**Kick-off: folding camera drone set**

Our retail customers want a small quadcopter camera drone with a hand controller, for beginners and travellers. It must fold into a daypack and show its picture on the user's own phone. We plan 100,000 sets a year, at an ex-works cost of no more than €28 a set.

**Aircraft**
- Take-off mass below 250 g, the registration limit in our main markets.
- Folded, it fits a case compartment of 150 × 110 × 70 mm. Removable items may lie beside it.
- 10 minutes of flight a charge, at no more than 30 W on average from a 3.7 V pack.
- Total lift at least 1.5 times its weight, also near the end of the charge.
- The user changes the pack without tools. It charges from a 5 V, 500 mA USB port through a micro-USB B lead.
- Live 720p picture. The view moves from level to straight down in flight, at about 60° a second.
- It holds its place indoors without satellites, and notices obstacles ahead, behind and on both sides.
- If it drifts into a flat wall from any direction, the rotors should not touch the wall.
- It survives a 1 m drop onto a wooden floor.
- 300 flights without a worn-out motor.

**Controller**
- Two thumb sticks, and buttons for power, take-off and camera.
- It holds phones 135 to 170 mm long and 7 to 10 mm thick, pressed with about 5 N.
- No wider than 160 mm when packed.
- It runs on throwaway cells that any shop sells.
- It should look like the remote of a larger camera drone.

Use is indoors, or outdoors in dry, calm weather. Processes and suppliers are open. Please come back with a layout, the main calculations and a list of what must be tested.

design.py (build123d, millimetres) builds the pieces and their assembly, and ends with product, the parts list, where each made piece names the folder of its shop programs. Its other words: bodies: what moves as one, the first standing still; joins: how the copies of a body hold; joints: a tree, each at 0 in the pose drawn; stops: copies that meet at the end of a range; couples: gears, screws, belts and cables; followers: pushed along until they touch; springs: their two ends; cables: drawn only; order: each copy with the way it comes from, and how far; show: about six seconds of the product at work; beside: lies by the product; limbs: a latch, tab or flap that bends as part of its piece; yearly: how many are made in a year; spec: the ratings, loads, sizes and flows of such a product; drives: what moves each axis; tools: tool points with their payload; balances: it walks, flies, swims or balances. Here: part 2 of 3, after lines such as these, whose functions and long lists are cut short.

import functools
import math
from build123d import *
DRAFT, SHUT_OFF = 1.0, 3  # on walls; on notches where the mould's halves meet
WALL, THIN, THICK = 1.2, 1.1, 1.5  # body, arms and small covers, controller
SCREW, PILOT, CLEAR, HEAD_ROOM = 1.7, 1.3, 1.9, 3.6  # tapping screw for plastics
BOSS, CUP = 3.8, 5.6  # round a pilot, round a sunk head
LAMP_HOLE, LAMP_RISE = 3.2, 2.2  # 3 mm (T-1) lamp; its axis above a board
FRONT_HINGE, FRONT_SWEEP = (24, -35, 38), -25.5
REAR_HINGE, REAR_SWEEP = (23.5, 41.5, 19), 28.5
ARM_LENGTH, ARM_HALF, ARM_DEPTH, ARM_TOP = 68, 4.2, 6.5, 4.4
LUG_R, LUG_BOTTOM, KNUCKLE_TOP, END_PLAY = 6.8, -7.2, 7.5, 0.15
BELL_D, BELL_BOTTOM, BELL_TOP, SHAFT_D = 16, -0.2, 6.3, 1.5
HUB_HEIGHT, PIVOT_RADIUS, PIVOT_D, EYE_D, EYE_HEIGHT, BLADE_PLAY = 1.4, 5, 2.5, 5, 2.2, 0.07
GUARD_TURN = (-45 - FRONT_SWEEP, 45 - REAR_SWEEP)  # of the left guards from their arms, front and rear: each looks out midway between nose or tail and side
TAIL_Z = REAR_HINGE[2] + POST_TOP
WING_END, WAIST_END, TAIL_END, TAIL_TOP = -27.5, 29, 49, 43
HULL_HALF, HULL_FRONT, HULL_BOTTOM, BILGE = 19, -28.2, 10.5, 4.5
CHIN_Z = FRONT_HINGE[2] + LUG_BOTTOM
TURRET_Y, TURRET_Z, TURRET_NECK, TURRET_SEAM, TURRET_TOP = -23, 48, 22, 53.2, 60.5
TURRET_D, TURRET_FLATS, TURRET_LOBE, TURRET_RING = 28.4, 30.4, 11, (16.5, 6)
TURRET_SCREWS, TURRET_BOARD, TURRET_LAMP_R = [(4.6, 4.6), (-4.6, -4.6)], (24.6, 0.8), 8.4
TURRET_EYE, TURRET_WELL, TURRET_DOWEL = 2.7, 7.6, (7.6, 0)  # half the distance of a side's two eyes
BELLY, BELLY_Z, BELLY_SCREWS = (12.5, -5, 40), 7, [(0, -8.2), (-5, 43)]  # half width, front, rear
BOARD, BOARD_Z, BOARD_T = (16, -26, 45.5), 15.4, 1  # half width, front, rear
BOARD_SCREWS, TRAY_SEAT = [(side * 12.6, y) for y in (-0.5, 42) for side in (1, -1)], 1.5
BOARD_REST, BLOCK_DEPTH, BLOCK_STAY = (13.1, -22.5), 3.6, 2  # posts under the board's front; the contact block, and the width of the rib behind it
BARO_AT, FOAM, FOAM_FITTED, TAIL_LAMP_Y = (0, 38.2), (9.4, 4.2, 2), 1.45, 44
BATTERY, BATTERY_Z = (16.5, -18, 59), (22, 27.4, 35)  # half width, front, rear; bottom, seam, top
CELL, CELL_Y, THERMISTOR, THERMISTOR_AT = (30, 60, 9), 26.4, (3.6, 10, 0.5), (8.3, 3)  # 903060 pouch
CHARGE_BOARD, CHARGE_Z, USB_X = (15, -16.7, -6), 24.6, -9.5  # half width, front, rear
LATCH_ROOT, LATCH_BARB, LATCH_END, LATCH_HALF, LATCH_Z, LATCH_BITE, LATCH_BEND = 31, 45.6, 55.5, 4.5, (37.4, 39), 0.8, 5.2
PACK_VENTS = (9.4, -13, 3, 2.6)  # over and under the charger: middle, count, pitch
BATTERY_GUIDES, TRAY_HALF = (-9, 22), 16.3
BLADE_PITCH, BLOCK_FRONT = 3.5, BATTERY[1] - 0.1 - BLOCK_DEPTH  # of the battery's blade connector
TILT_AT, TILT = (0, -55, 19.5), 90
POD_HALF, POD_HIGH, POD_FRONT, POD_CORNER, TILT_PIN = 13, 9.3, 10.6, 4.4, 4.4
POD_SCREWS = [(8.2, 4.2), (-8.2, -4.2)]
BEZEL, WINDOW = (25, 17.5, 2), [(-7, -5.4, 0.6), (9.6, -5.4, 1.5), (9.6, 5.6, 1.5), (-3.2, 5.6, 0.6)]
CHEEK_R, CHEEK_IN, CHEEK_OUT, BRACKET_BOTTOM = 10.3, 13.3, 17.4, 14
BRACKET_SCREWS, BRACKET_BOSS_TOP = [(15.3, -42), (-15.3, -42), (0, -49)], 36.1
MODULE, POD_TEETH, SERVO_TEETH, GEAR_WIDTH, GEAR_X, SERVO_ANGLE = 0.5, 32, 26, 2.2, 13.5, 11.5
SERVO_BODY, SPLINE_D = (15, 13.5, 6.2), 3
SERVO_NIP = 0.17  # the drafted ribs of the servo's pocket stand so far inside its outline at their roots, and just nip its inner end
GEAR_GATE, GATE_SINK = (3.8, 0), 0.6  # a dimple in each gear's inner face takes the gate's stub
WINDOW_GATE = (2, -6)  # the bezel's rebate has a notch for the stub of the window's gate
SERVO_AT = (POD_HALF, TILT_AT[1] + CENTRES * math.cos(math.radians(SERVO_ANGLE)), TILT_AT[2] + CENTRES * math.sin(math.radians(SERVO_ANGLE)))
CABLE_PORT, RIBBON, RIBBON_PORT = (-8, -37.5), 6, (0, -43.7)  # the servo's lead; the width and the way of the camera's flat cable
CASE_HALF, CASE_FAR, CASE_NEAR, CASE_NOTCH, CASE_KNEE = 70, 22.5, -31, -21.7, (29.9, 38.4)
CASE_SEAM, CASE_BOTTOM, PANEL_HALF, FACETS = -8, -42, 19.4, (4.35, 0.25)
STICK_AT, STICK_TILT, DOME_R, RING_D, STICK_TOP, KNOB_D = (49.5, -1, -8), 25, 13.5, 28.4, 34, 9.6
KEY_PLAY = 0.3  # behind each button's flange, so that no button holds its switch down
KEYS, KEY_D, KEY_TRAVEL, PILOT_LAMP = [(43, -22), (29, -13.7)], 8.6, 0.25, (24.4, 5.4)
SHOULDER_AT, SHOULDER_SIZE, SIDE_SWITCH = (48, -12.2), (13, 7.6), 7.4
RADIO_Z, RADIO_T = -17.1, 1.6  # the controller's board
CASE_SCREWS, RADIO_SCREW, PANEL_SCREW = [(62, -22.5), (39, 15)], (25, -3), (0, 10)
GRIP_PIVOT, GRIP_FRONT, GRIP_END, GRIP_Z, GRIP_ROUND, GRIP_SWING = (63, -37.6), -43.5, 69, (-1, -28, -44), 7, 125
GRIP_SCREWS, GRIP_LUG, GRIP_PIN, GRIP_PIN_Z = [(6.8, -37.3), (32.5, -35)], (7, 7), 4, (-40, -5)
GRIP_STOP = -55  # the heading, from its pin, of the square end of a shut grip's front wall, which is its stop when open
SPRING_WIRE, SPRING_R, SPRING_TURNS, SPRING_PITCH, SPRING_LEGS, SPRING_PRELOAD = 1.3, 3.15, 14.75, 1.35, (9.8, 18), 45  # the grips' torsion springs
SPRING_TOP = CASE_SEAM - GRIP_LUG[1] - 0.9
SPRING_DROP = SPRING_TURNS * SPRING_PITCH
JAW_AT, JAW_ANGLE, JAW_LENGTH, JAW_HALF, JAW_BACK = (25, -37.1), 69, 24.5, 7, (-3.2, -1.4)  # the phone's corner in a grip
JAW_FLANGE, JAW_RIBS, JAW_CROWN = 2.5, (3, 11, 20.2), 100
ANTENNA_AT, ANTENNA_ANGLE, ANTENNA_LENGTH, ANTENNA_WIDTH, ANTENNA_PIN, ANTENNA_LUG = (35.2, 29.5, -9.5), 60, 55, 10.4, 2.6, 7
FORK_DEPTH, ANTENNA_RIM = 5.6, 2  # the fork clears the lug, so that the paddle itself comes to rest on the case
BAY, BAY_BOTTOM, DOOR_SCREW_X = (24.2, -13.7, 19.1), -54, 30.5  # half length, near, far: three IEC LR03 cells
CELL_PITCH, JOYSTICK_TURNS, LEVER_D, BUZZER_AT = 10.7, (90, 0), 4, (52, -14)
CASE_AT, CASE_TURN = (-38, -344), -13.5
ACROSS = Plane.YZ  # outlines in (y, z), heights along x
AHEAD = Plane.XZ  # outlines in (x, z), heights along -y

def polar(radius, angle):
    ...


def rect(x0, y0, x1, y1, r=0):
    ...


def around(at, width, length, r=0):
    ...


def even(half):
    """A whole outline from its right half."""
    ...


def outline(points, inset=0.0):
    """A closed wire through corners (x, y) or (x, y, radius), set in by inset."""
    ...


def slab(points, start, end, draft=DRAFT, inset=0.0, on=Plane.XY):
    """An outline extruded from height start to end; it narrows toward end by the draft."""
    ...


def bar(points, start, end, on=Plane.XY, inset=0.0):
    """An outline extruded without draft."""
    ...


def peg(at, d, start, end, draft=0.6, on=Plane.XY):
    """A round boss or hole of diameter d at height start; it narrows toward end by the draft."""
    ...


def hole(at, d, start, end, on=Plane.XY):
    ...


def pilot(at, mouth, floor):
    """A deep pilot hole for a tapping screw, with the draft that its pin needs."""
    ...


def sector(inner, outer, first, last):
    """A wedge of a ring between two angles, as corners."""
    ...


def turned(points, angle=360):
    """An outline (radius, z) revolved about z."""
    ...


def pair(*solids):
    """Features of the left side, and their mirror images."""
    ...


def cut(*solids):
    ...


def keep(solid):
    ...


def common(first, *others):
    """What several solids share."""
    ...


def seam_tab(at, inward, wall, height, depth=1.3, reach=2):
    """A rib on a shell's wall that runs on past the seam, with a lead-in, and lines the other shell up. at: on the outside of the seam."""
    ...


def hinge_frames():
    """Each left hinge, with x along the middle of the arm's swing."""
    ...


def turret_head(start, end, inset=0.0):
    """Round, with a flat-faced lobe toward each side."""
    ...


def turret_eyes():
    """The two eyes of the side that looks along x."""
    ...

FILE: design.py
def make_turret_cap():
    """Opaque; each emitter and each receiver has a chamber and an eye of its own."""
    with BuildPart() as part:
        add(turret_head(TURRET_SEAM, TURRET_TOP))
        fillet(part.edges().group_by(Axis.Z)[-1], 0.8)
        cut(turret_head(TURRET_SEAM, TURRET_TOP - 1.3, THIN), *(Rot(0, 0, 90 * k) * eye for k in range(4) for eye in turret_eyes()))
        # eight walls round a well, down to the board
        roof, board = TURRET_TOP - 1, TURRET_SEAM + TURRET_BOARD[1]
        add([Rot(0, 0, 45 * k) * slab(rect(0, -WALL / 2, (TURRET_D if k % 2 else TURRET_FLATS) / 2 - 0.6, WALL / 2), roof, board, 0.6) for k in range(8)])
        add(peg((0, 0), TURRET_WELL + 2 * THIN, roof, board))
        cut(peg((0, 0), TURRET_WELL, board, TURRET_TOP - 1.3))
        cut(hole((0, 0), TURRET_RING[0] + 0.1, TURRET_TOP - 0.2, TURRET_TOP))
        for at in TURRET_SCREWS:
            add(peg(at, BOSS, TURRET_TOP - 1, TURRET_SEAM + TURRET_BOARD[1]))
            cut(hole(at, PILOT, TURRET_SEAM, TURRET_TOP - 1.6))
    return part.part


def make_turret_ring():
    outer, inner = (d / 2 for d in TURRET_RING)
    with BuildPart() as part:
        with BuildSketch(Plane.XZ):
            Polygon((inner, 0), (outer, 0), (outer, 0.7), (outer - 1, 1.3), (inner + 0.7, 1.3), (inner, 0.7), align=None)
        revolve(axis=Axis.Z)
    return part.part


# ================================================================ camera
def pod_section(y, shrink_x, half_high, corner):
    return AHEAD.offset(-y) * outline(around((0, 0), 2 * (POD_HALF - shrink_x), 2 * half_high, corner))


def pod_back(inset=0.0):
    """The pod's back, round about the tilt axis so that it turns in place."""
    radius = POD_HIGH - inset
    rows = [(0, 0), (14, 0.15), (28, 0.45), (42, 0.9), (56, 1.5), (68, 2.2)]
    return Solid.make_loft([pod_section(polar(radius, a)[1], inset + dx, polar(radius, a)[0] - 0.01 * a, (POD_CORNER - inset) * math.cos(math.radians(a)) * 0.9 ** (a / 68)) for a, dx in rows])


def ribbon_window():
    """The slot in the pod's back, long enough for the flat cable to stand still while the pod tilts."""
    return common(bar(sector(7, 13, -TILT / 2 - 10, TILT / 2 + 10), -6, 6, ACROSS), slab(around((0, 0), RIBBON + 1.8, 24), -POD_HIGH - 1, -1, on=AHEAD))


def make_camera_pod_front():
    """A cup round the camera module, with both trunnions; the origin is on the tilt axis."""
    face = around((0, 0), 2 * POD_HALF, 2 * POD_HIGH, POD_CORNER)
    with BuildPart() as part:
        add(slab(face, 0, POD_FRONT, on=AHEAD))
        cut(slab(face, 0, POD_FRONT - THIN, DRAFT, THIN, AHEAD))
        # trunnions, the left one with a flat for the gear
        lead_in = GEAR_X + GEAR_WIDTH - 0.4
        add([hole((0, 0), TILT_PIN, POD_HALF - THIN, lead_in, ACROSS), peg((0, 0), TILT_PIN, lead_in, lead_in + 0.4, 25, ACROSS)])
        add([hole((0, 0), 3, POD_HALF, CHEEK_OUT - 0.4, ACROSS), hole((0, 0), TILT_PIN, THIN - POD_HALF, -14.8, ACROSS)])
        cut(bar(rect(GEAR_X, 1.5, CHEEK_OUT, 3), -3, 3))
        add(bar(around((0, 0), 10.6, 10.6), POD_FRONT - 0.5, POD_FRONT - THIN - 2.5, AHEAD))
        cut(bar(around((0, 0), 8.2, 8.2), 0, POD_FRONT - THIN, AHEAD), hole((0, 0), 4.8, 0, POD_FRONT, AHEAD))
        for at in POD_SCREWS:
            add(peg(at, BOSS, POD_FRONT - 0.5, 0, on=AHEAD))
            cut(hole(at, PILOT, 0, 6.5, AHEAD), hole((-at[0] * 1.3, at[1] * 1.3), 1.6, 0, POD_FRONT, AHEAD))
    return part.part


def make_camera_pod_back():
    with BuildPart() as part:
        add(pod_back())
        cut(pod_back(THIN), hole((0, 0), TILT_PIN + 0.2, -POD_HALF - 1, POD_HALF + 1, ACROSS))
        cut(ribbon_window())
        for at in POD_SCREWS:
            add(common(peg(at, CUP, -POD_HIGH, 0, on=AHEAD), pod_back(THIN / 2)))
            cut(peg(at, HEAD_ROOM, -POD_HIGH, -1.2, on=AHEAD), hole(at, CLEAR, -2, 1, AHEAD))
    return part.part


def make_camera_bezel():
    """The silver frame; the window lies in a rebate behind it. It is drawn in the pod's frame."""
    width, height, depth = BEZEL
    with BuildPart() as part:
        add(slab(around((0, 0), width + 0.4, height + 0.4, 4.2), POD_FRONT, POD_FRONT + depth, 6, on=AHEAD))
        chamfer(part.edges().group_by(Axis.Y)[0], 0.4)
        cut(bar(WINDOW, POD_FRONT, POD_FRONT + depth, AHEAD), bar(WINDOW, POD_FRONT, POD_FRONT + 1, AHEAD, -0.6), bar(around(WINDOW_GATE, 3.2, 1.4), POD_FRONT, POD_FRONT + 1, AHEAD))
        add([hole((-x * 1.3, z * 1.3), 1.5, POD_FRONT - 1.5, POD_FRONT + 0.5, AHEAD) for x, z in POD_SCREWS[:1]])  # peg
    return part.part


def make_camera_window():
    with BuildPart() as part:
        add(bar(WINDOW, POD_FRONT, POD_FRONT + 1, AHEAD, -0.5))
        cut(hole((0, 0), 3.6, POD_FRONT, POD_FRONT + 1, AHEAD))
    return part.part


def bracket_flank():
    """The bracket seen from the side: a round cheek at the tilt axis and a box behind it."""
    _, y, z = TILT_AT
    return [(HULL_FRONT - 0.3, CHIN_Z + 0.5), (y - 4, CHIN_Z + 0.5), (y - CHEEK_R, z + 5.5, 7), (y - CHEEK_R, z - CHEEK_R, CHEEK_R - 0.3), (y + 4.5, z - CHEEK_R, 7),
            (y + CHEEK_R, BRACKET_BOTTOM, 2), (HULL_FRONT - 0.3, BRACKET_BOTTOM, 2)]


def bracket_room():
    """The flank's inside, under the flat top."""
    return [(p[0], min(p[1], CHIN_Z), *p[2:]) for p in bracket_flank()]


def cheek_cap(side):
    return peg(TILT_AT[1:], 13, side * (CHEEK_OUT - 0.2), side * (CHEEK_OUT + 0.9), 50, ACROSS)


def pod_room():
    """What the pod turns in."""
    return slab(rect(-80, 0, TILT_AT[1] + POD_HIGH + 0.6, CHIN_Z - THIN - 0.2), CHEEK_IN + 1, -CHEEK_IN, 0.6, on=ACROSS)


def bracket_ports():
    """For the servo's lead, and for the flat cable, which also passes a gap in the rib before the servo."""
    x, y = RIBBON_PORT
    return [bar(around(CABLE_PORT, 7, 5, 1.5), CHIN_Z - 2, CHIN_Z + 1), slab(around((x, y - 0.4), RIBBON + 1.8, 3.8), CHIN_Z + 1, SERVO_AT[2] + 1)]


def make_camera_bracket():
    """The right cheek, and the box that holds the servo."""
    _, y, z = SERVO_AT
    long, deep, high = SERVO_BODY
    front, rear = y - high / 2, y - high / 2 + deep
    with BuildPart() as part:
        add(slab(bracket_flank(), CHEEK_IN, -CHEEK_OUT, 0.6, on=ACROSS))
        cut(bar(rect(-30, -80, 30, 0), CHIN_Z, CHIN_Z + 2), slab(bracket_room(), CHEEK_IN, THIN - CHEEK_OUT, 0.6, THIN, ACROSS))
        cut(pod_room())
        add(cheek_cap(-1))
        # trunnion seat
        add(hole(TILT_AT[1:], TILT_PIN + 2.4, 0.9 - CHEEK_OUT, -POD_HALF - 0.15, ACROSS))
        cut(hole(TILT_AT[1:], TILT_PIN + 0.2, THIN - CHEEK_OUT, 0, ACROSS))
        # the servo's pocket
        for way, wall in ((-1, BRACKET_BOTTOM + 0.6), (1, CHIN_Z - 0.4)):
            face = z + way * (high / 2 - SERVO_NIP)
            ribs = [(front - 1.5, wall), (front - 1.5, face - way * 1.2), (front + 0.1, face - way * 1.2), (front + 0.1, face), (front + 1.2, face), (front + 1.2, wall)]
            add([slab(ribs, 0.5 - CHEEK_OUT, POD_HALF - 0.5, 0.5, on=ACROSS), slab(rect(rear - 3.6, wall, rear - 2, face), 0.5 - CHEEK_OUT, POD_HALF - 0.5, 0.5, on=ACROSS)])
        add(slab(rect(rear - 1.5, z - 0.7, HULL_FRONT - 0.8, z + 0.7), 0.5 - CHEEK_OUT, POD_HALF - long - 0.1, 0.5, on=ACROSS))
        # a rib along the rear wall backs the servo, and keeps its gear in mesh
        add(slab(rect(rear - SERVO_NIP, z - 0.9, HULL_FRONT - 0.7, z + 0.9), 0.5 - CHEEK_OUT, POD_HALF - 0.5, 0.5, on=ACROSS))
        for at in BRACKET_SCREWS[1:]:
            add(peg(at, BOSS, CHIN_Z - 0.3, BRACKET_BOSS_TOP))
            cut(hole(at, PILOT, CHIN_Z - 0.1, BRACKET_BOSS_TOP))
        cut(*bracket_ports())
    return part.part


def make_gear_cover():
    """The left cheek, over the two gears."""
    _, y, z = SERVO_AT
    rear = y - SERVO_BODY[2] / 2 + SERVO_BODY[1]
    with BuildPart() as part:
        add(slab(bracket_flank(), CHEEK_IN, CHEEK_OUT, 2, on=ACROSS))
        cut(bar(rect(-30, -80, 30, 0), CHIN_Z, CHIN_Z + 2), bar(bracket_room(), CHEEK_IN, CHEEK_OUT - THIN - 0.4, ACROSS, THIN))
        add(cheek_cap(1))
        cut(hole(TILT_AT[1:], 3.2, CHEEK_IN, CHEEK_OUT - 0.2, ACROSS))
        add(bar(rect(rear - 1.6, z - 2, HULL_FRONT - 0.8, z + 2), POD_HALF + 0.1, CHEEK_OUT - 1, ACROSS) - bar(rect(HULL_FRONT - 1.5, 0, 0, 40), 0, CHEEK_IN, ACROSS))  # holds the servo
        # two dowels that enter the box's rear corners
        corner = HULL_FRONT - 0.3 - THIN - 0.08
        for low, high, way in ((BRACKET_BOTTOM + THIN + 0.08, z - 3.3, -1), (z + 3.3, CHIN_Z - THIN - 0.08, 1)):
            add(slab(rect(rear - 1.8, low, corner, high, 0.9), CHEEK_IN, CHEEK_IN - 3, 2, on=ACROSS))
            add(bar(rect(rear - 1.8, low + min(way * 0.5, 0), corner + 0.5, high + max(way * 0.5, 0)), CHEEK_IN, CHEEK_OUT - 1, ACROSS))
        add(peg(BRACKET_SCREWS[0], BOSS, CHIN_Z - 0.3, BRACKET_BOSS_TOP))
        cut(hole(BRACKET_SCREWS[0], PILOT, CHIN_Z - 0.1, BRACKET_BOSS_TOP))
    return part.part


def gear(teeth, bore, flat, phase):
    """Involute spur gear, 20 degrees, with 0.15 of backlash in the pair; a flat in its bore faces +x."""
    pitch = MODULE * teeth / 2
    base, tip, root = pitch * math.cos(math.radians(20)), pitch + MODULE, pitch - 1.25 * MODULE
    involute = lambda r: math.tan(a := math.acos(min(base / r, 1))) - a
    half = lambda r: math.degrees((math.pi * MODULE / 2 - 0.075) / (2 * pitch) + involute(pitch) - involute(r))
    with BuildPart() as part:
        with BuildSketch():
            with BuildLine():
                for k in range(teeth):
                    middle = phase + 360 * k / teeth
                    up, down = ([polar(r, middle + way * half(r)) for r in (root, pitch, tip)] for way in (-1, 1))
                    ThreePointArc(*up)
                    Line(up[2], down[2])
                    ThreePointArc(*down)
                    Line(down[0], polar(root, middle + 360 / teeth - half(root)))
            make_face()
        extrude(amount=GEAR_WIDTH)
        cut(common(hole((0, 0), bore, 0, GEAR_WIDTH), bar(rect(-bore, -bore, flat, bore), 0, GEAR_WIDTH)))
        cut(peg(GEAR_GATE, 2.8, 0, GATE_SINK, 15))
    return part.part


def make_pod_gear():
    return gear(POD_TEETH, TILT_PIN - 0.06, 1.47, SERVO_ANGLE)


def make_servo_gear():
    return gear(SERVO_TEETH, SPLINE_D - 0.06, 0.97, SERVO_ANGLE + 180 + 180 / SERVO_TEETH)


def make_servo_case():
    """1.7 g servo; its output stands on z = 0, the body lies toward +x."""
    long, deep, high = SERVO_BODY
    with BuildPart() as part:
        add(bar(rect(-high / 2, -high / 2, deep - high / 2, high / 2, 0.5), -long, 0))
        cut(hole((0, 0), SPLINE_D + 0.06, -4, 0))
    return part.part


def make_servo_output():
    with BuildPart() as part:
        add([hole((0, 0), SPLINE_D, -3.95, GEAR_X + GEAR_WIDTH - POD_HALF)])
        cut(bar(rect(1, -2, 2, 2), GEAR_X - POD_HALF, 4))
    return part.part


def make_camera_module():
    """Fixed-focus camera on a flat cable; the lens looks along +z from the holder's face."""
    with BuildPart() as part:
        add([bar(around((0, 0), 8, 8), -3.6, 0), hole((0, 0), 4.6, 0, 0.9)])
        cut(peg((0, 0), 3, 0.9, 0.4, 55))
    return part.part


def make_video_module():
    """Wi-Fi video module: board, screening can and two flat-cable sockets."""
    with BuildPart() as part:
        add([bar(around((0, 0), 18, 23, 1), 0, 0.8), bar(around((0, 2), 14, 13), 0.8, 2.6), *pair(bar(around((4.4, -9), 7.6, 3), 0.8, 1.9))])
    return part.part


# ================================================================ battery and boards
def battery_plan():
    half, front, rear = BATTERY
    return [(-half, front, 1.2), (half, front, 1.2), (half, rear, 3), (-half, rear, 3)]


def battery_ports(start, end, grow=0.0):
    """Notches in the front wall for the blade socket and the micro-USB B socket."""
    return [bar(around((x, BATTERY[1]), width + grow, 4), start, end) for x, width in ((0, 7.4), (USB_X, 8.4))]


def pack_vents(start, end):
    """They cool the charger, and its lamp shows through them."""
    x, y, count, pitch = PACK_VENTS
    return [bar(around((x + (k - (count - 1) / 2) * pitch, y), 1.3, 5.6, 0.6), start, end) for k in range(count)]


def make_battery_case():
    bottom, seam, _ = BATTERY_Z
    with BuildPart() as part:
        add(slab(battery_plan(), seam, bottom))
        chamfer(part.edges().group_by(Axis.Z)[0], 0.5)
        cut(slab(battery_plan(), seam, bottom + THIN, DRAFT, THIN), *battery_ports(CHARGE_Z + 0.6, seam))
        add(pair(bar(rect(13.8, CHARGE_BOARD[1] - 0.6, BATTERY[0] - 0.6, CHARGE_BOARD[2] + 0.5), bottom + 0.5, CHARGE_Z)))
        # the wall between board and cell takes the push of both plugs
        add(slab(rect(0.6 - BATTERY[0], CHARGE_BOARD[2] + 0.05, BATTERY[0] - 0.6, CHARGE_BOARD[2] + 0.05 + WALL), bottom + 0.5, seam - 0.6, 0.6))
        cut(*pack_vents(bottom, bottom + THIN))
    return part.part


def latch_room(grow=0.0):
    """Between the lid and its tongue."""
    top, under, end = BATTERY_Z[2], LATCH_Z[0], BATTERY[2] + 15
    rise = (end - LATCH_ROOT) * math.tan(math.radians(0.7))
    return bar([(LATCH_ROOT, top + 0.3), (BATTERY[2], top - 0.01), (BATTERY[2], top - grow), (end, top - grow), (end, under - 0.2 + rise), (LATCH_ROOT, under - 0.2, 0.8)], -LATCH_HALF - 1, LATCH_HALF + 1, ACROSS)


def make_battery_lid():
    """Shut over the cell. The tongue above it carries a barb that catches behind the tail's wall, and a thumb pad; the lid is its stop."""
    half, front, rear = BATTERY
    _, seam, top = BATTERY_Z
    back, barb = LATCH_Z[1], LATCH_Z[1] + 0.3 + LATCH_BITE
    flank = [(LATCH_ROOT - 2.1, top - 0.1), (LATCH_ROOT - 1.9, back, 1.5), (LATCH_BARB - 3.4, back), (LATCH_BARB - 0.6, barb), (LATCH_BARB, barb), (LATCH_BARB, back), (LATCH_END, back), (LATCH_END, top - 0.1)]
    with BuildPart() as part:
        add(slab(battery_plan(), seam, top))
        chamfer(part.edges().group_by(Axis.Z)[-1], 0.8)
        cut(slab(battery_plan(), seam, top - THIN, DRAFT, THIN), *battery_ports(seam, CHARGE_Z + 4.8), *pack_vents(top - THIN, top))
        add(common(bar(flank, -6, 6, ACROSS), slab(rect(-LATCH_HALF, 0, LATCH_HALF, rear), top - 0.1, barb + 1)) - latch_room())
        add([slab(around((0, LATCH_END - 1 - 2.2 * k), 2 * LATCH_HALF - 1, 1.2), back - 0.1, back + 0.6, 10) for k in range(2)])
        # tabs that centre the lid; those at the sides hold the charge board down
        height = top - seam - THIN + 0.2
        add(pair(*(seam_tab((half, y, seam), 180, THIN, height, 1.2, seam - CHARGE_Z - 0.8) for y in (-13.2, -7.4)), seam_tab((10, rear, seam), -90, THIN, height, 1.1)))
        add(seam_tab((12.6, front, seam), 90, THIN, height, 1.1, 1.2))
    return part.part


def make_thermistor():
    """Film thermistor, taped to the cell."""
    with BuildPart() as part:
        with BuildSketch():
            RectangleRounded(*THERMISTOR[:2], 0.8)
        extrude(amount=THERMISTOR[2])
    return part.part


def make_cell():
    with BuildPart() as part:
        add(bar(around((0, CELL[2] / 2), CELL[0], CELL[2], 1.5), -CELL[1] / 2, CELL[1] / 2, AHEAD))
    return part.part


def make_battery_socket():
    """Two-pole blade socket; it stands on z = 0 with its mouth at y = 0."""
    with BuildPart() as part:
        add(bar(rect(-3.5, 0, 3.5, 6), 0, 3.8))
        cut(*pair(bar(rect(BLADE_PITCH / 2 - 0.25, 0, BLADE_PITCH / 2 + 0.25, 5), 0.7, 3.1)))
    return part.part


def make_contact_block():
    """Two-pole blade plug on a post; it stands on z = 0 with its face at y = 0."""
    blade = CHARGE_Z + 0.8 + 1.9 - BOARD_Z - BOARD_T
    with BuildPart() as part:
        add([bar(rect(-3.5, -BLOCK_DEPTH, 3.5, 0), 0, blade + 2), *pair(bar(rect(BLADE_PITCH / 2 - 0.24, -1, BLADE_PITCH / 2 + 0.24, 5), blade - 1, blade + 1))])
    return part.part


def make_battery_tray():
    """The battery tunnel's floor; its four cups hold the flight board down, and a fifth squeezes the barometer's foam by over a quarter."""
    half, front = TRAY_HALF, BATTERY[1]
    top, board = BATTERY_Z[0] - 0.1, BOARD_Z + BOARD_T
    plan = even([(11, front - 1.3), (11, -14), (half, -13), (half, TAIL_END - 0.3)])
    with BuildPart() as part:
        add(bar(plan, top - THIN, top))
        add([peg(at, CUP + 0.1, top - 0.5, board) for at in BOARD_SCREWS])
        add(pair(bar(rect(4.5, front - 1.3, 10.5, front - 0.1), top - 0.5, top + 2.4), bar(rect(3, TAIL_END - 1.5, half, TAIL_END - 0.3), TAIL_Z, top - 0.5)))
        cut(*(s for at in BOARD_SCREWS for s in (peg(at, HEAD_ROOM + 0.1, top, board + TRAY_SEAT), hole(at, CLEAR, board, top))))
        add(slab(around(BARO_AT, FOAM[0] + 1.2, FOAM[0] + 1.2, 2), top - 0.5, board + FOAM_FITTED))
        cut(slab(around(BARO_AT, FOAM[0] - 1.1, FOAM[0] - 1.1, 1), top, board + FOAM_FITTED + THIN))
        # the notch passes the blades; its shoulders take the battery's pull off the contact block
        cut(bar(around((0, front), 4.6, 11.4, 1), top - 2, top + 1), bar(rect(-3.8, front - 3, 3.8, front - 0.05), top - 2, top + 1))
        with BuildSketch(Plane.XY.offset(top)):
            with Locations((0, 2), (0, 21)):
                RectangleRounded(16, 14, 3)
        extrude(amount=-THIN, mode=Mode.SUBTRACT)
    return part.part


def board(points, thickness, holes):
    with BuildPart() as part:
        with BuildSketch():
            add(Face(outline(points)))
            if holes:
                with Locations(*holes):
                    Circle(1, mode=Mode.SUBTRACT)
        extrude(amount=thickness)
    return part.part


FLIGHT_OUTLINE = even([(BLOCK_STAY / 2 + 0.05, BLOCK_FRONT + 0.1, 0.6), (BLOCK_STAY / 2 + 0.05, BOARD[1], 1), (BOARD[0], BOARD[1], 1.5), (BOARD[0], BOARD[2], 1.5)])
FLIGHT_HOLES = [*BOARD_SCREWS, BOARD_REST]
CHARGE_OUTLINE = rect(-CHARGE_BOARD[0], CHARGE_BOARD[1], CHARGE_BOARD[0], CHARGE_BOARD[2], 0.6)
TURRET_OUTLINE = around((0, 0), TURRET_BOARD[0], TURRET_BOARD[0], 11)


def make_flight_board():
    return board(FLIGHT_OUTLINE, BOARD_T, FLIGHT_HOLES)


def make_charge_board():
    return board(CHARGE_OUTLINE, 0.8, [])


def make_turret_board():
    return board(TURRET_OUTLINE, TURRET_BOARD[1], TURRET_SCREWS)


def make_barometer_foam():
    """An open-cell ring, drawn free, that stands round the barometer under the tray and keeps the rotors' wash from it."""
    with BuildPart() as part:
        with BuildSketch():
            RectangleRounded(FOAM[0], FOAM[0], 2)
            Rectangle(FOAM[1], FOAM[1], mode=Mode.SUBTRACT)
        extrude(amount=FOAM[2])
    return part.part


def make_lamp():
    """3 mm lamp; its flange stands on z = 0."""
    with BuildPart() as part:
        add([turned([(0, 0), (1.9, 0), (1.9, 1), (1.5, 1), (1.5, 5.2, 1.4), (0, 5.2)]), bar(around((0, 0), 3, 0.5), -4, 0)])
    return part.part


def make_bent_lamp():
    """3 mm lamp with its leads bent square; they stand on z = 0, and it looks along +y."""
    with BuildPart() as part:
        add(Location((0, 0.9, LAMP_RISE), (-90, 0, 0)) * turned([(0, 0), (1.9, 0), (1.9, 1), (1.5, 1), (1.5, 4.2, 1.4), (0, 4.2)]))
        add(pair(bar([(-0.25, 0), (0.25, 0), (0.25, LAMP_RISE - 0.25), (1, LAMP_RISE - 0.25), (1, LAMP_RISE + 0.25), (-0.25, LAMP_RISE + 0.25)], 1.02, 1.52, ACROSS)))
    return part.part


def tapping_screw(length, d=SCREW, head=(3.2, 1.4), tip=1.3):
    """Pan head with a cross recess; z = 0 is under the head."""
    with BuildPart() as part:
        with BuildSketch(Plane.XZ):
            Polygon((0, -length), (0.15 if tip > 1 else d / 2 - tip, -length), (d / 2, tip - length), (d / 2, 0), (head[0] / 2, 0), (head[0] / 2, 0.55 * head[1]), (head[0] / 3, head[1]), (0, head[1]), align=None)
        revolve(axis=Axis.Z)
        with BuildSketch(Plane.XY.offset(head[1])):
            Rectangle(1.8, 0.45)
            Rectangle(0.45, 1.8)
        extrude(amount=-0.8, mode=Mode.SUBTRACT)
    return part.part


def switch_body(size, height):
    """Tactile switch; it stands on z = 0."""
    with BuildPart() as part:
        add(bar(around((0, 0), size, size), 0, height))
        cut(hole((0, 0), size / 2 + 0.06, 0.4, height))
    return part.part


def switch_plunger(size, height):
    with BuildPart() as part:
        add(hole((0, 0), size / 2, 0.4 + KEY_TRAVEL, height))
    return part.part


# ================================================================ controller
CASE_PLAN = even([(CASE_KNEE[0], CASE_NOTCH, 2.5), (CASE_KNEE[1], CASE_NEAR, 2.5), (CASE_HALF, CASE_NEAR, 6), (CASE_HALF, CASE_FAR, 14)])
RADIO_OUTLINE = even([(CASE_KNEE[0] + 2, CASE_NOTCH + 3.2, 1), (CASE_KNEE[1] + 1.5, CASE_NEAR + 3.5, 1), (CASE_HALF - 3.2, CASE_NEAR + 3.5, 3), (CASE_HALF - 3.2, CASE_FAR - 3.6, 11)])
RADIO_HOLES = [(side * x, y) for x, y in (*CASE_SCREWS, RADIO_SCREW) for side in (1, -1)]
RADIO_TOP = RADIO_Z + RADIO_T
PANEL_DEPTH, SHOULDER_Y = 1.6, CASE_FAR - THICK - 0.1 - KEY_PLAY
ANTENNA_PLAN = [(-4, 4), (-4, -3.5, 3.4), (6, -3.5, 3), (18, 0.4, 6), (ANTENNA_LENGTH, 0.9, 0.6), (ANTENNA_LENGTH, 4, 0.6)]
ANTENNA_FOOT = ANTENNA_AT[2] - ANTENNA_LUG / 2 + 0.55  # the lug leaves room for the washer
CELL_Y0, CELL_Z = (BAY[1] + BAY[2]) / 2, CASE_BOTTOM - 5.3


def face_plate():
    """The top shell's outside: a glossy border, and the face a step above it."""
    return slab(CASE_PLAN, CASE_SEAM, -1.2, 1.5) + slab(CASE_PLAN, -1.2, -0.6, 40, 0.18) + slab(CASE_PLAN, -0.6, 0, 20, 1.3)


def facets(columns):
    """The face's grid of shallow pyramids."""
    pitch, depth = FACETS
    side, middle = pitch - 0.1, (CASE_FAR + CASE_NEAR) / 2
    pyramid = Solid.make_wedge(side, depth + 0.05, side, side / 2, side / 2, side / 2, side / 2, Plane((-side / 2, -side / 2, 0.05), x_dir=(1, 0, 0), z_dir=(0, 1, 0)))
    return [Pos(column * pitch, middle + (row - 5.5) * pitch) * pyramid for column in columns for row in range(12)]


def make_controller_top():
    x, y, z = STICK_AT
    ring = RING_D / 2
    with BuildPart() as part:
        add(face_plate())
        cut(slab(CASE_PLAN, CASE_SEAM, -THICK, 1.5, THICK))
        add(common(bar(rect(-PANEL_HALF - THICK, -40, PANEL_HALF + THICK, 40), -PANEL_DEPTH - THICK, -1), slab(CASE_PLAN, CASE_SEAM, 0, 1.5, 0.7)))
        cut(bar(rect(-PANEL_HALF - 0.2, -40, PANEL_HALF + 0.2, 40), -PANEL_DEPTH, 1))
        tabs = [(25, CASE_FAR, -90), (CASE_HALF, -8, 180), (46, CASE_NEAR, 90), (22, CASE_NOTCH, 90)]
        add(pair(*(seam_tab((x, y, CASE_SEAM), inward, THICK, -CASE_SEAM - 1.3, 1.6) for x, y, inward in tabs)))
        # bosses down to the board, and the holes of the centre panel's bosses
        add([peg(at, BOSS + 0.6, -1, RADIO_TOP) for at in RADIO_HOLES])
        cut(*(pilot(at, RADIO_TOP, RADIO_TOP + 8) for at in RADIO_HOLES))
        for side in (1, -1):
            at = (PANEL_SCREW[0], side * PANEL_SCREW[1])
            add(peg(at, BOSS + 3, -PANEL_DEPTH - 0.5, -8.3))
            cut(peg(at, BOSS + 0.4, -1, -6.8), hole(at, CLEAR, -9, -6))
        # the faceted face, with the rings round the sticks and the collars round the buttons
        cut(*facets([side * column for side in (1, -1) for column in range(5, 16)]))
        add(pair(Pos(x, y) * turned([(5, -0.5), (ring, -0.5), (ring - 0.4, 1.6), (ring - 1.4, 2.6), (ring - 2.2, 2.6), (ring - 3.3, 1.4), (5, 1.4)]), *(peg(at, KEY_D + 3.2, -0.3, 0.4, 30) for at in KEYS)))
        cut(*pair(Pos(x, y, z) * Solid.make_sphere(DOME_R + 0.3) + hole((x, y), 21.8, -3, 4), *(hole(at, KEY_D + 0.4, -3, 2) for at in KEYS)), hole(PILOT_LAMP, 1.8, -4, 1))
    return part.part

def make_centre_panel():
    with BuildPart() as part:
        add(face_plate())
        keep(bar(rect(-PANEL_HALF, -40, PANEL_HALF, 40), -PANEL_DEPTH, 1))
        for side in (1, -1):
            at = (PANEL_SCREW[0], side * PANEL_SCREW[1])
            add(peg(at, BOSS + 0.1, -1, -6.8))
            cut(hole(at, PILOT, -7, -1.5))
        cut(*facets(range(-4, 5)))
    return part.part


def shoulder_notch(grow=0.0):
    x, z = SHOULDER_AT
    return slab(around((x, CASE_FAR), SHOULDER_SIZE[0] + 1.1 + 2 * grow, 6), CASE_SEAM, z - SHOULDER_SIZE[1] / 2 - 0.2 - grow, SHUT_OFF)


def bay_plan():
    return rect(-DOOR_SCREW_X - 3, BAY[1] - THICK, DOOR_SCREW_X + 3, BAY[2] + THICK, 3)


def lug_edge(side, y, gap=0.0):
    """Where a side of the right grip's lug crosses y. The lug leans outward, so that the grip opens past square."""
    lean = math.radians(GRIP_SWING - 90)
    return GRIP_PIVOT[0] + side * (GRIP_LUG[0] / 2 + gap) / math.cos(lean) - (y - GRIP_PIVOT[1]) * math.tan(lean), y


def stop_face(reach, swing=0.0, gap=0.0):
    """A point on the radial face of the right grip's stop, with the grip swung open so far."""
    return tuple(Vector(GRIP_PIVOT) + Vector(reach, -gap).rotate(Axis.Z, GRIP_STOP + swing))[:2]


def grip_lug():
    """The eye round the pin, and the shoulder that the open grip's front wall butts on."""
    radius = GRIP_LUG[0] / 2
    eye = [Vector(GRIP_PIVOT) + Vector(-radius, side * radius).rotate(Axis.Z, GRIP_SWING) for side in (1, -1)]
    foot, root = radius / polar(1, -GRIP_STOP)[1], (CASE_NEAR + 1 - GRIP_PIVOT[1]) / polar(1, GRIP_STOP + GRIP_SWING)[1]
    return [stop_face(foot, GRIP_SWING), stop_face(root, GRIP_SWING), lug_edge(-1, CASE_NEAR + 1), *((p.X, p.Y, radius - 0.15) for p in eye)]


def lug_core(grow=0.0):
    """A pocket that keeps the lug's root from sinking."""
    corners = [(*lug_edge(side, y, grow - 1.7), 0.5) for side, y in ((1, CASE_NEAR + 0.8 + grow), (-1, CASE_NEAR + 0.8 + grow), (-1, CASE_NEAR - 3.6 - grow), (1, CASE_NEAR - 2.6 - grow))]
    return slab(corners, CASE_SEAM, CASE_SEAM - GRIP_LUG[1] + 1.8 - grow)


def spring_seat(start=CASE_NEAR + 4):
    """The hole in the near wall, under the lug, for the leg of a grip's spring."""
    x = GRIP_PIVOT[0] - SPRING_R - SPRING_WIRE / 2
    return bar(rect(x, SPRING_TOP - 0.8, x + SPRING_WIRE + 0.3, CASE_SEAM - GRIP_LUG[1]), -start, 60, AHEAD)


def make_controller_bottom():
    half, near, far = BAY
    lug_height = GRIP_LUG[1]
    ax, ay, az = ANTENNA_AT
    with BuildPart() as part:
        add(slab(CASE_PLAN, CASE_SEAM, CASE_BOTTOM))
        chamfer(part.edges().group_by(Axis.Z)[0], 1.2)
        # the battery bay, with two partitions for the contacts and the door's two bosses
        add(slab(bay_plan(), CASE_BOTTOM + 0.5, BAY_BOTTOM + 1.4, 0.6, -0.15))
        cut(slab(bay_plan(), BAY_BOTTOM + 1, CASE_BOTTOM, 0.6, THICK - 0.15))
        add(pair(slab(rect(half, near - 0.5, half + 1.7, far + 0.5), CASE_BOTTOM + 0.5, BAY_BOTTOM + 2, 0.5)))
        add(pair(peg((DOOR_SCREW_X, CELL_Y0), BOSS + 0.3, CASE_BOTTOM + 0.5, BAY_BOTTOM + 1.4)))
        cut(slab(CASE_PLAN, CASE_SEAM, CASE_BOTTOM + THICK, DRAFT, THICK))
        cut(*pair(hole((DOOR_SCREW_X, CELL_Y0), PILOT, BAY_BOTTOM, CASE_BOTTOM - 2)), *(hole((side * (half + 3.6), CELL_Y0 + side * CELL_PITCH), 3, CASE_BOTTOM - 1, CASE_BOTTOM + 3) for side in (1, -1)))
        for at in CASE_SCREWS:
            add(pair(peg(at, CUP + 0.8, CASE_BOTTOM + 1, RADIO_Z)))
            cut(*pair(peg(at, HEAD_ROOM + 0.5, CASE_BOTTOM - 0.1, RADIO_Z - THICK), hole(at, CLEAR, RADIO_Z - 3, RADIO_Z)))
        cut(*pair(shoulder_notch()))
        cut(*(bar(around((BUZZER_AT[0] + 3 * k, BUZZER_AT[1] + 3), 1.5, 12, 0.7), CASE_BOTTOM - 1, CASE_BOTTOM + 2) for k in range(-2, 3)))  # the buzzer's grille
        # lugs of the grips and of the antennas
        gx, _ = GRIP_PIVOT
        add(pair(slab(grip_lug(), CASE_SEAM, CASE_SEAM - lug_height, 0.55)))
        backing = slab(rect(gx - 11, CASE_NEAR, gx + 5, CASE_NEAR + 3.4), CASE_BOTTOM + 1, CASE_SEAM, 0.6)  # behind the lug
        add(pair(common(backing, slab(CASE_PLAN, CASE_SEAM, CASE_BOTTOM, DRAFT, THICK / 2))))
        cut(*pair(peg(GRIP_PIVOT, GRIP_PIN + 0.08, CASE_SEAM - lug_height, CASE_SEAM, -0.55), peg(GRIP_PIVOT, GRIP_PIN + 0.8, CASE_SEAM - lug_height, CASE_SEAM - lug_height + 0.5, 40), lug_core(), spring_seat()))
        lug = [(ax - 2, CASE_FAR + 0.3), (ax + 4, CASE_FAR + 0.3), (ax + 1.6, ay + 1.9, 1.6), (ax - 2, ay + 1.9, 1.6)]
        add(pair(slab(lug, CASE_SEAM, ANTENNA_FOOT), bar(lug, CASE_SEAM, az + ANTENNA_LUG / 2), slab(rect(ax - 1.8, CASE_FAR - 1, ax + 3.6, CASE_FAR + 0.8), CASE_SEAM, ANTENNA_FOOT)))
        add(pair(hole((ax, ay), ANTENNA_PIN, az - ANTENNA_LUG / 2 - 0.9, az + ANTENNA_LUG / 2 + 0.9)))
    return part.part


def make_battery_door():
    with BuildPart() as part:
        add(bar(bay_plan(), BAY_BOTTOM, BAY_BOTTOM + 1.4))
        add(pair(bar(rect(DOOR_SCREW_X - 3.4, BAY[1] + 0.2, DOOR_SCREW_X - 2, BAY[1] + 6), BAY_BOTTOM + 1, BAY_BOTTOM + 3)))
        for side in (1, -1):
            at = (side * DOOR_SCREW_X, CELL_Y0)
            cut(hole(at, CLEAR, BAY_BOTTOM, BAY_BOTTOM + 2))
    return part.part


def grip_plan(front=0.0, end=0.0):
    """The right grip from above, with its front and its hinge end set back."""
    near = CASE_NEAR - 0.7
    share = 1 - front / (near - GRIP_FRONT)
    # the inner corner is bevelled, so that the two grips swing past each other
    return [(0.25, GRIP_FRONT + front, 0.8), (GRIP_END - end, GRIP_FRONT + front, 6 * share), (GRIP_END - end, near, 5.2 * share), (CASE_KNEE[1] - 0.3, near, 3), (CASE_KNEE[0] - 0.3, CASE_NOTCH - 0.7, 2),
            (1.8, CASE_NOTCH - 0.7, 0.8), (0.25, GRIP_PIVOT[1] + 4.6)]


@functools.cache
def grip_half(side, inset=0.0):
    """The right grip's outside above (1) or below (-1) its seam, or the room in it."""
    top, seam, bottom = GRIP_Z
    if side > 0:
        flank = [(-15, seam - 3), (-15, top), (-34, top), (GRIP_FRONT + 0.1, top - 2.6, 2.6), (GRIP_FRONT - 1.5, seam - 3)]
        front = [(-3, seam - 3), (-3, top + 1), (GRIP_END - 0.1, top + 1, 4), (GRIP_END + 1.5, seam - 3)]
        return common(slab(grip_plan(), seam, top + 1, 0.6, inset), bar(flank, -5, 80, ACROSS, inset), bar(front, 10, 60, AHEAD, inset))
    # a quarter round along the front, which runs on round the hinge end
    section = lambda z, back: Pos(0, 0, z) * outline(grip_plan(back, 1.2 * back), inset + (seam - z) * math.tan(math.radians(0.7)))
    rounds = [section(bottom + GRIP_ROUND - rise, GRIP_ROUND - inset - out) for out, rise in (polar(GRIP_ROUND - inset, a) for a in (0, 17, 34, 51, 66, 80))]
    return Solid.make_loft([section(seam, 0), rounds[0]], ruled=True) + Solid.make_loft(rounds)


def grip_slot(grow=0.0):
    """The stick-shaped slot across the seam in the grip's front; its point is only a dent."""
    z = GRIP_Z[1]
    shape = lambda half, depth: bar([*((x, z + h) for x, h in half), *((x, z - h) for x, h in reversed(half))], -GRIP_FRONT - depth, -GRIP_FRONT + 1, AHEAD, -grow)
    return shape([(36, 2.8), (41, 2.9), (46, 5.2), (57.3, 5.3)], 2.05) + shape([(56, 4.6), (57.5, 4.6), (61, 1)], 0.55 + grow)


def slot_ribs(root):
    """The slot's back, and the three ribs that stand in it."""
    seam = GRIP_Z[1]
    return [slab(rect(35, GRIP_FRONT + 3.2, 58.6, GRIP_FRONT + 4.8), root, seam, 0.5), *(slab(around((x, GRIP_FRONT + 2.4), 1.6, 3), root, seam, 0.5) for x in (44, 54, 57.9))]


def window_plan(gap):
    x, y = GRIP_PIVOT
    return [stop_face(3, gap=gap), stop_face(9, gap=gap), (x + 15, y), (x + 15, y + 8), lug_edge(-1, y + 8, gap), lug_edge(-1, y, gap)]


def grip_window(grow=0.0):
    """The way of the lug and the spring in the grip's upper half; its two edges are the stops."""
    return slab(window_plan(0.02 + grow), CASE_SEAM + 0.15 + grow, GRIP_Z[1] - 1, -0.6)


def jaw_frame():
    """x points at the phone, y along its end."""
    return Location((*JAW_AT, GRIP_Z[1]), (0, 0, JAW_ANGLE))


def jaw_room(side, grow=0.0):
    """The jaw's bed in a half of the grip, with the groove for its flange."""
    back, front = JAW_BACK
    body = slab(rect(back - 0.15 - grow, -2.15 - grow, 25, 32), 0, side * (JAW_HALF + 0.02 + grow), 0.8)
    return jaw_frame() * (body + slab(rect(back - 0.15, -2.15, front + 0.15, JAW_RIBS[2] - 0.9), 0, side * (JAW_HALF + JAW_FLANGE + 0.1), 0.8))


def jaw_ribs(side):
    """Three ribs cradle the jaw; the last one stops its flange."""
    root = GRIP_Z[1 - side] - GRIP_Z[1]
    ribs = [jaw_frame() * slab(rect(JAW_BACK[0] if y == JAW_RIBS[2] else -15, y - 0.8, 20, y + 0.8), root, 0, 0.5) for y in JAW_RIBS]
    return [common(rib, grip_half(side, THICK / 2)) for rib in ribs]


@functools.cache
def make_grip_top_right():
    top, seam, _ = GRIP_Z
    x, _ = GRIP_PIVOT
    roof = CASE_SEAM + 0.15
    with BuildPart() as part:
        add(grip_half(1))
        cut(grip_half(1, THICK))
        add([common(rib, grip_half(1, THICK / 2)) for rib in slot_ribs(top)])
        # the hinge pin's boss, the screws' bosses and the jaw's bed
        add(common(slab(rect(x - 3.4, GRIP_FRONT - 1, GRIP_END + 1, CASE_NEAR + 1), top, roof, 0.55), grip_half(1, THICK / 2)))
        add([*jaw_ribs(1), *(peg(at, BOSS + 0.3, top - 1.3, -12) for at in GRIP_SCREWS)])
        cut(peg(GRIP_PIVOT, GRIP_PIN + 0.12, roof, GRIP_PIN_Z[1] + 0.2), peg(GRIP_PIVOT, GRIP_PIN - 0.8, roof, top - 2.2), *(pilot(at, -12, -4) for at in GRIP_SCREWS))
        cut(grip_slot(), grip_window(), jaw_room(1))
        # a sunk field over the top and down the front, with a raised middle
        field = common(slab(rect(-1, -50, PANEL_HALF + 0.1, -34), 0, -21, 0.6), grip_half(1) - Pos(0, 0.4, -0.4) * grip_half(1))
        cut(field - slab(rect(1.8, GRIP_FRONT + 1.2, PANEL_HALF - 1.8, -35.5), -8, 0))
        cut(bar(rect(PANEL_HALF - 0.5, -34, PANEL_HALF + 0.1, -20), top - 0.3, 0))
    return part.part


@functools.cache
def make_grip_bottom_right():
    _, seam, bottom = GRIP_Z
    x, y = GRIP_PIVOT
    inside, coil_end, apron_top = grip_half(-1, THICK / 2), SPRING_TOP - SPRING_DROP, SPRING_TOP - 1.1
    with BuildPart() as part:
        add(grip_half(-1))
        cut(grip_half(-1, THICK))
        add([common(rib, inside) for rib in slot_ribs(bottom)])
        # the apron that shuts the upper half's window below the lug, and hides the spring
        add(common(slab(grip_plan(), seam, apron_top, 0.6) - slab(grip_plan(), seam, apron_top, -0.6, THICK), slab(window_plan(0.1), seam, apron_top, 0.6)))
        # the hinge pin's boss, the rib that the spring's leg bears on, the jaw's bed and the screws' cups
        add(common(slab(rect(x - 3.6, GRIP_FRONT - 1, GRIP_END + 1, CASE_NEAR + 1), bottom, coil_end - 0.9, 0.55), inside))
        cut(peg(GRIP_PIVOT, GRIP_PIN + 0.14, coil_end - 0.9, GRIP_PIN_Z[0] - 0.2), peg(GRIP_PIVOT, GRIP_PIN - 0.8, coil_end, bottom + 2.4))
        face, leg = y + SPRING_R + SPRING_WIRE / 2, x - SPRING_LEGS[1] + 2
        add(common(slab(rect(leg - 1.2, face - 0.08, leg + 1.2, CASE_NEAR), bottom, coil_end + 2, 0.55), inside))
        add(jaw_ribs(-1))
        for at in GRIP_SCREWS:
            add(common(peg(at, CUP + 1, bottom + 1.2, -12), inside + bar(around(at, 8, 8), seam - 1, -11)))
            cut(peg(at, HEAD_ROOM + 0.6, bottom - 0.1, -12 - THICK), hole(at, CLEAR, -15, -11))
        cut(grip_slot(), jaw_room(-1))
    return part.part


def make_grip_top_left():
    with BuildPart() as part:
        add(make_grip_top_right())
        mirror(about=Plane.YZ, mode=Mode.REPLACE)
    return part.part


def make_grip_bottom_left():
    with BuildPart() as part:
        add(make_grip_bottom_right())
        mirror(about=Plane.YZ, mode=Mode.REPLACE)
    return part.part


def make_phone_jaw():
    """A rubber pocket for a corner of the phone. Its V-groove takes 7 to 10 mm, and is crowned for lengths of 135 to 170. Either grip takes it, turned over."""
    back, front = JAW_BACK
    groove = [(JAW_CROWN + out, z) for out, z in ((-0.9, -2.5), (1.6, -5.1), (22, -5.5), (22, 5.5), (1.6, 5.1), (-0.9, 2.5))]
    with BuildPart() as part:
        add(slab(rect(-2, -JAW_HALF, JAW_LENGTH, JAW_HALF), front, 20, 0.6, on=ACROSS))
        keep(jaw_frame().inverse() * bar(grip_plan(), GRIP_Z[2], GRIP_Z[0], inset=0.25))
        add([bar(rect(back, -2, front, JAW_LENGTH), -JAW_HALF, JAW_HALF), bar(rect(back, -2, front, JAW_RIBS[2] - 1.1), -JAW_HALF - JAW_FLANGE, JAW_HALF + JAW_FLANGE)])
        cut(common(Location((-JAW_CROWN, JAW_LENGTH / 2), (0, 0, -15)) * turned(groove, 30), slab(rect(-0.4, -10, 40, 10), 22, back, on=ACROSS)))
    return part.part


@functools.cache
def make_grip_spring_right():
    """Torsion spring about z, with the leg for the case at z = 0. It shuts its grip with 75 mN m, and presses a phone with 5 N."""
    half = SPRING_WIRE / 2
    with BuildPart() as part:
        with BuildSketch(Plane.XZ):
            with Locations((SPRING_R, -SPRING_DROP / 2)):
                RectangleRounded(SPRING_WIRE, SPRING_DROP + SPRING_WIRE, half - 0.1)
        revolve(axis=Axis.Z)
        add([hole((-SPRING_R, 0), SPRING_WIRE - 0.02, 0, -SPRING_LEGS[0], AHEAD), hole((SPRING_R, -SPRING_DROP), SPRING_WIRE - 0.02, 0, -SPRING_LEGS[1], ACROSS)])
    return part.part


def make_grip_spring_left():
    with BuildPart() as part:
        add(make_grip_spring_right())
        mirror(about=Plane.YZ, mode=Mode.REPLACE)
    return part.part


def antenna_room(wall):
    """The paddle's hollow, open to its flat side."""
    half, start, rim = ANTENNA_WIDTH / 2, FORK_DEPTH + wall, ANTENNA_RIM * wall / THIN
    return common(bar(ANTENNA_PLAN, -half, half, inset=wall) + bar(rect(start - 0.1, 2, ANTENNA_LENGTH - wall, 5), -half, half),
                  slab(rect(start, rim - half, ANTENNA_LENGTH - wall - 0.1, half - rim, 0.6), -4, 4, on=AHEAD))


def antenna_fork():
    """Its mouth flares, so that it rides up onto the washer."""
    half = ANTENNA_LUG / 2 + 0.07
    return slab(rect(-6, -half, FORK_DEPTH, half), -4, 3.6, 0.6, on=AHEAD) + slab(rect(-6, -half - 0.5, FORK_DEPTH, half + 0.5), -4, -2.6, 22, on=AHEAD)


def make_antenna():
    """A hollow paddle along x; its fork snaps onto the lug's pins. Either side takes it, turned over."""
    half = ANTENNA_WIDTH / 2
    with BuildPart() as part:
        add(bar(ANTENNA_PLAN, -half - 1, half + 1))
        keep(slab(rect(-6, -half, ANTENNA_LENGTH + 0.1, half, 1.5), -4, 4, on=AHEAD))
        cut(antenna_fork(), antenna_room(THIN))
        # the eye, its mouth 0.3 narrower than the pin, and the relief that lets it open
        mouth = (ANTENNA_PIN - 0.3) / 2
        cut(hole((0, 0), ANTENNA_PIN + 0.12, -half, half), bar(even([(0.7, -2.2, 0.5), (mouth, 0), (mouth, 1.2), (1.5, 4.1)]), -half, half))
    return part.part


def make_stick_dome():
    """The skirt and stem of a stick, about its pivot; it is pressed onto the joystick's lever."""
    inner = DOME_R - 1.1
    with BuildPart() as part:
        with BuildSketch(Plane.XZ):
            with BuildLine():
                ThreePointArc(polar(DOME_R, 9), polar(DOME_R, 45), polar(DOME_R, 75))
                Polyline(polar(DOME_R, 75), (3.3, 18), (2.4, 18), (2.31, 26), (0, 26), (0, 16), (LEVER_D / 2 - 0.045, 16), (LEVER_D / 2 + 0.005, 11), (3.2, 11), polar(inner, 74))
                ThreePointArc(polar(inner, 74), polar(inner, 45), polar(inner, 9.8))
                Line(polar(inner, 9.8), polar(DOME_R, 9))
            make_face()
        revolve(axis=Axis.Z)
    return part.part


def make_stick_knob():
    """The ridged tip, with a crown of teeth; it stands on z = 0."""
    height, radius = STICK_TOP - 18, KNOB_D / 2
    with BuildPart() as part:
        with BuildSketch(Plane.XZ):
            Polygon((2.44, 0), (3.6, 0), (radius, 1.6), (radius - 0.3, height - 1.6), (radius - 1, height), (2, height), (1.5, height - 1.6), (0, height - 1.6), (0, height - 4), (2.31, height - 4), align=None)
        revolve(axis=Axis.Z)
        cut(*(Rot(0, 0, 22.5 * k) * peg((radius + 0.1, 0), 1.4, height, 1.7, 1.2) for k in range(16)))
        cut(*(Rot(0, 0, 30 * k) * bar([(-0.45, height + 0.1), (0, height - 0.8), (0.45, height + 0.1)], 1.6, radius + 1, ACROSS) for k in range(12)))
    return part.part


def make_face_button():
    """Trapped under the face by its flange; z = 0 is the controller's face."""
    radius, flange, foot = KEY_D / 2, -THICK - KEY_PLAY, RADIO_TOP + 7
    with BuildPart() as part:
        with BuildSketch(Plane.XZ):
            Polygon((0, 2), (radius - 0.6, 2), (radius - 0.05, 1.4), (radius, flange), (radius + 1, flange), (radius + 1, flange - 1.1), (radius - 1.15, flange - 1.1), (radius - 1.25, 0.7),
                    (1.3, 0.7), (1.15, foot), (0, foot), align=None)
        revolve(axis=Axis.Z)
    return part.part


def make_shoulder_button():
    """It looks along +z from the inside of the far wall."""
    with BuildPart() as part:
        with BuildSketch():
            RectangleRounded(*SHOULDER_SIZE, 1.5)
        extrude(amount=2.9 + KEY_PLAY, taper=DRAFT)
        with BuildSketch():
            Rectangle(SHOULDER_SIZE[0] + 2.4, SHOULDER_SIZE[1])
        extrude(amount=-1.1)
        with BuildSketch(Plane.XY.offset(-1.1)):
            RectangleRounded(SHOULDER_SIZE[0] - 2.4, SHOULDER_SIZE[1] - 2.4, 0.6)
            Rectangle(3, SHOULDER_SIZE[1], mode=Mode.SUBTRACT)
        extrude(amount=2.7 + KEY_PLAY, mode=Mode.SUBTRACT)
    return part.part


def make_joystick_base():
    """Two-axis joystick module with its two potentiometers; the pivot is the origin."""
    foot = RADIO_TOP - STICK_AT[2]
    with BuildPart() as part:
        add([bar(around((0, 0), 13, 13, 1), foot, 2), bar(rect(6, -4, 9.2, 4), foot, 1.5), bar(rect(-4, 6, 4, 9.2), foot, 1.5)])
        cut(Solid.make_sphere(3.05), peg((0, 0), 7.8, 2.1, 0.5, 40))
    return part.part


def make_joystick_lever():
    with BuildPart() as part:
        Sphere(3)
        Cylinder(LEVER_D / 2, 15.9, align=(Align.CENTER, Align.CENTER, Align.MIN))
    return part.part


def make_controller_board():
    return board(RADIO_OUTLINE, RADIO_T, RADIO_HOLES)


def make_aaa_cell():
    with BuildPart() as part:
        add(turned([(0, 0), (4.75, 0), (5.15, 0.5), (5.15, 42.6), (4.75, 43.1), (1.85, 43.1), (1.85, 44.3), (0, 44.3)]))
    return part.part


def cell_contact(poles):
    """A nickel-plated clip over a partition, with a coil for a cell's minus and a dimple for its plus; x = 0 is the partition's face."""
    reach = CELL_PITCH * (len(poles) - 1) / 2
    edge = BAY_BOTTOM + 2 - CELL_Z
    with BuildPart() as part:
        add(bar([(0.3, 4), (0, 4), (0, edge), (-1.6, edge), (-1.35, 2), (-1.65, 2), (-1.9, edge - 0.3), (0.3, edge - 0.3)], -reach - 4, reach + 4, AHEAD))
        for k, pole in enumerate(poles):
            at = (CELL_PITCH * k - reach, 0)
            add(peg(at, 7, 0.3, 3.6, 25, ACROSS) - peg(at, 6, 0.3, 3.6, 25, ACROSS) if pole == "-" else peg(at, 4, 0.3, 0.8, 45, ACROSS))
    return part.part


def make_grip_pin():
    with BuildPart() as part:
        Cylinder(GRIP_PIN / 2, GRIP_PIN_Z[1] - GRIP_PIN_Z[0], align=(Align.CENTER, Align.CENTER, Align.MIN))
        chamfer(part.edges().filter_by(GeomType.CIRCLE), 0.4)
    return part.part


def make_wave_washer():
    """A bowed spring washer, drawn free: it is pressed to 0.6 between an antenna's fork and its lug, on which its middle bears at z = 0. Its bore grips the lug's pin."""
    reach, bow, strip = 2.8, 0.8, 0.1
    with BuildPart() as part:
        with BuildSketch(Plane.XZ):
            with BuildLine():
                under = ThreePointArc((-reach, bow), (0, 0), (reach, bow))
                over = ThreePointArc((-reach, bow + strip), (0, strip), (reach, bow + strip))
                Line(under @ 0, over @ 0)
                Line(under @ 1, over @ 1)
            make_face()
        extrude(amount=reach, both=True)
        keep(hole((0, 0), 2 * reach - 0.1, -1, 2))
        Hole((ANTENNA_PIN - 0.06) / 2)
    return part.part


# ================================================================ places
def mirrored(place):
    """The same place on the other side."""
    p, turn = place.position, place.orientation.Z
    return Location((-p.X, p.Y, p.Z), (0, 0, 180 - turn))


def point(place, x=0.0, y=0.0, z=0.0):
    return [round(v, 3) for v in (place * Pos(x, y, z)).position]


def way(place, x=0.0, y=0.0, z=0.0):
    return [round(v, 5) for v in (place * Pos(x, y, z)).position - place.position]


SIDES = (1, -1)
CORNERS = ["front left", "front right", "rear left", "rear right"]
ARMS = [p for left in (Location(FRONT_HINGE, (0, 0, FRONT_SWEEP)), Location(REAR_HINGE, (0, 0, REAR_SWEEP))) for p in (left, mirrored(left))]
HINGES = [p for left in hinge_frames() for p in (left, mirrored(left))]
DETENTS = [hinge * Location((0, 0, LUG_BOTTOM + THIN), (0, 0, 180)) for hinge in HINGES]
FOLD_WAYS, CLOCKWISE = [1, -1, -1, 1], [True, False, False, True]
MOTORS = [arm_place * Pos(ARM_LENGTH, 0) for arm_place in ARMS]
GUARDS = [motor * Rot(0, 0, SIDES[k % 2] * GUARD_TURN[k // 2]) for k, motor in enumerate(MOTORS)]
HUB_HEADINGS, BLADE_SWINGS, BLADE_RANGE = [93, 185, 187, 47], [(-54, -8), (-50, -92), (-88, -22), (24, -11)], 95
ROTORS = [Location(motor.position, (0, 0, heading)) for motor, heading in zip(MOTORS, HUB_HEADINGS)]
PIVOTS = [rotor * Rot(0, 0, 180 * k) * Pos(PIVOT_RADIUS, 0, BELL_TOP) for rotor in ROTORS for k in (0, 1)]
BLADES = [pivot * Location((0, 0, HUB_HEIGHT + BLADE_PLAY), (0, 0, BLADE_SWINGS[k // 2][k % 2])) for k, pivot in enumerate(PIVOTS)]
UP = Rot(180, 0, 0)  # a screw that is driven upward
TURRET, POD = Pos(0, TURRET_Y), Pos(*TILT_AT)
SERVO = Pos(*SERVO_AT) * ACROSS.location
EYES = {side: [TURRET * Rot(0, 0, 90 * k) * Pos(side * TURRET_EYE, TURRET_LAMP_R, TURRET_SEAM + TURRET_BOARD[1]) for k in range(4)] for side in SIDES}
BELLY_FLOOR, CELL_TOP = BELLY_Z + THIN, BATTERY_Z[0] + THIN + CELL[2]

# the controller leans back on the round of its grips and the near edge of its battery door
_lean = Vector(BAY[1] - THICK - GRIP_FRONT - GRIP_ROUND - 0.2, GRIP_Z[2] + GRIP_ROUND - BAY_BOTTOM)
CASE_TILT = math.degrees(math.atan2(_lean.Y, _lean.X) - math.asin(GRIP_ROUND / _lean.length))
CASE_HEIGHT = -Vector(*polar(1, 90 - CASE_TILT)).dot(Vector(BAY[1] - THICK, BAY_BOTTOM))
CASE = Pos(*CASE_AT, CASE_HEIGHT) * Rot(0, 0, CASE_TURN) * Rot(CASE_TILT, 0, 0)
STICKS = [CASE * Pos(side * STICK_AT[0], *STICK_AT[1:]) for side in SIDES]
FACE_KEYS = [CASE * Pos(side * x, y) for x, y in KEYS for side in SIDES]
SHOULDER_KEYS = [CASE * Location((side * SHOULDER_AT[0], SHOULDER_Y, SHOULDER_AT[1]), (-90, 0, 0)) for side in SIDES]
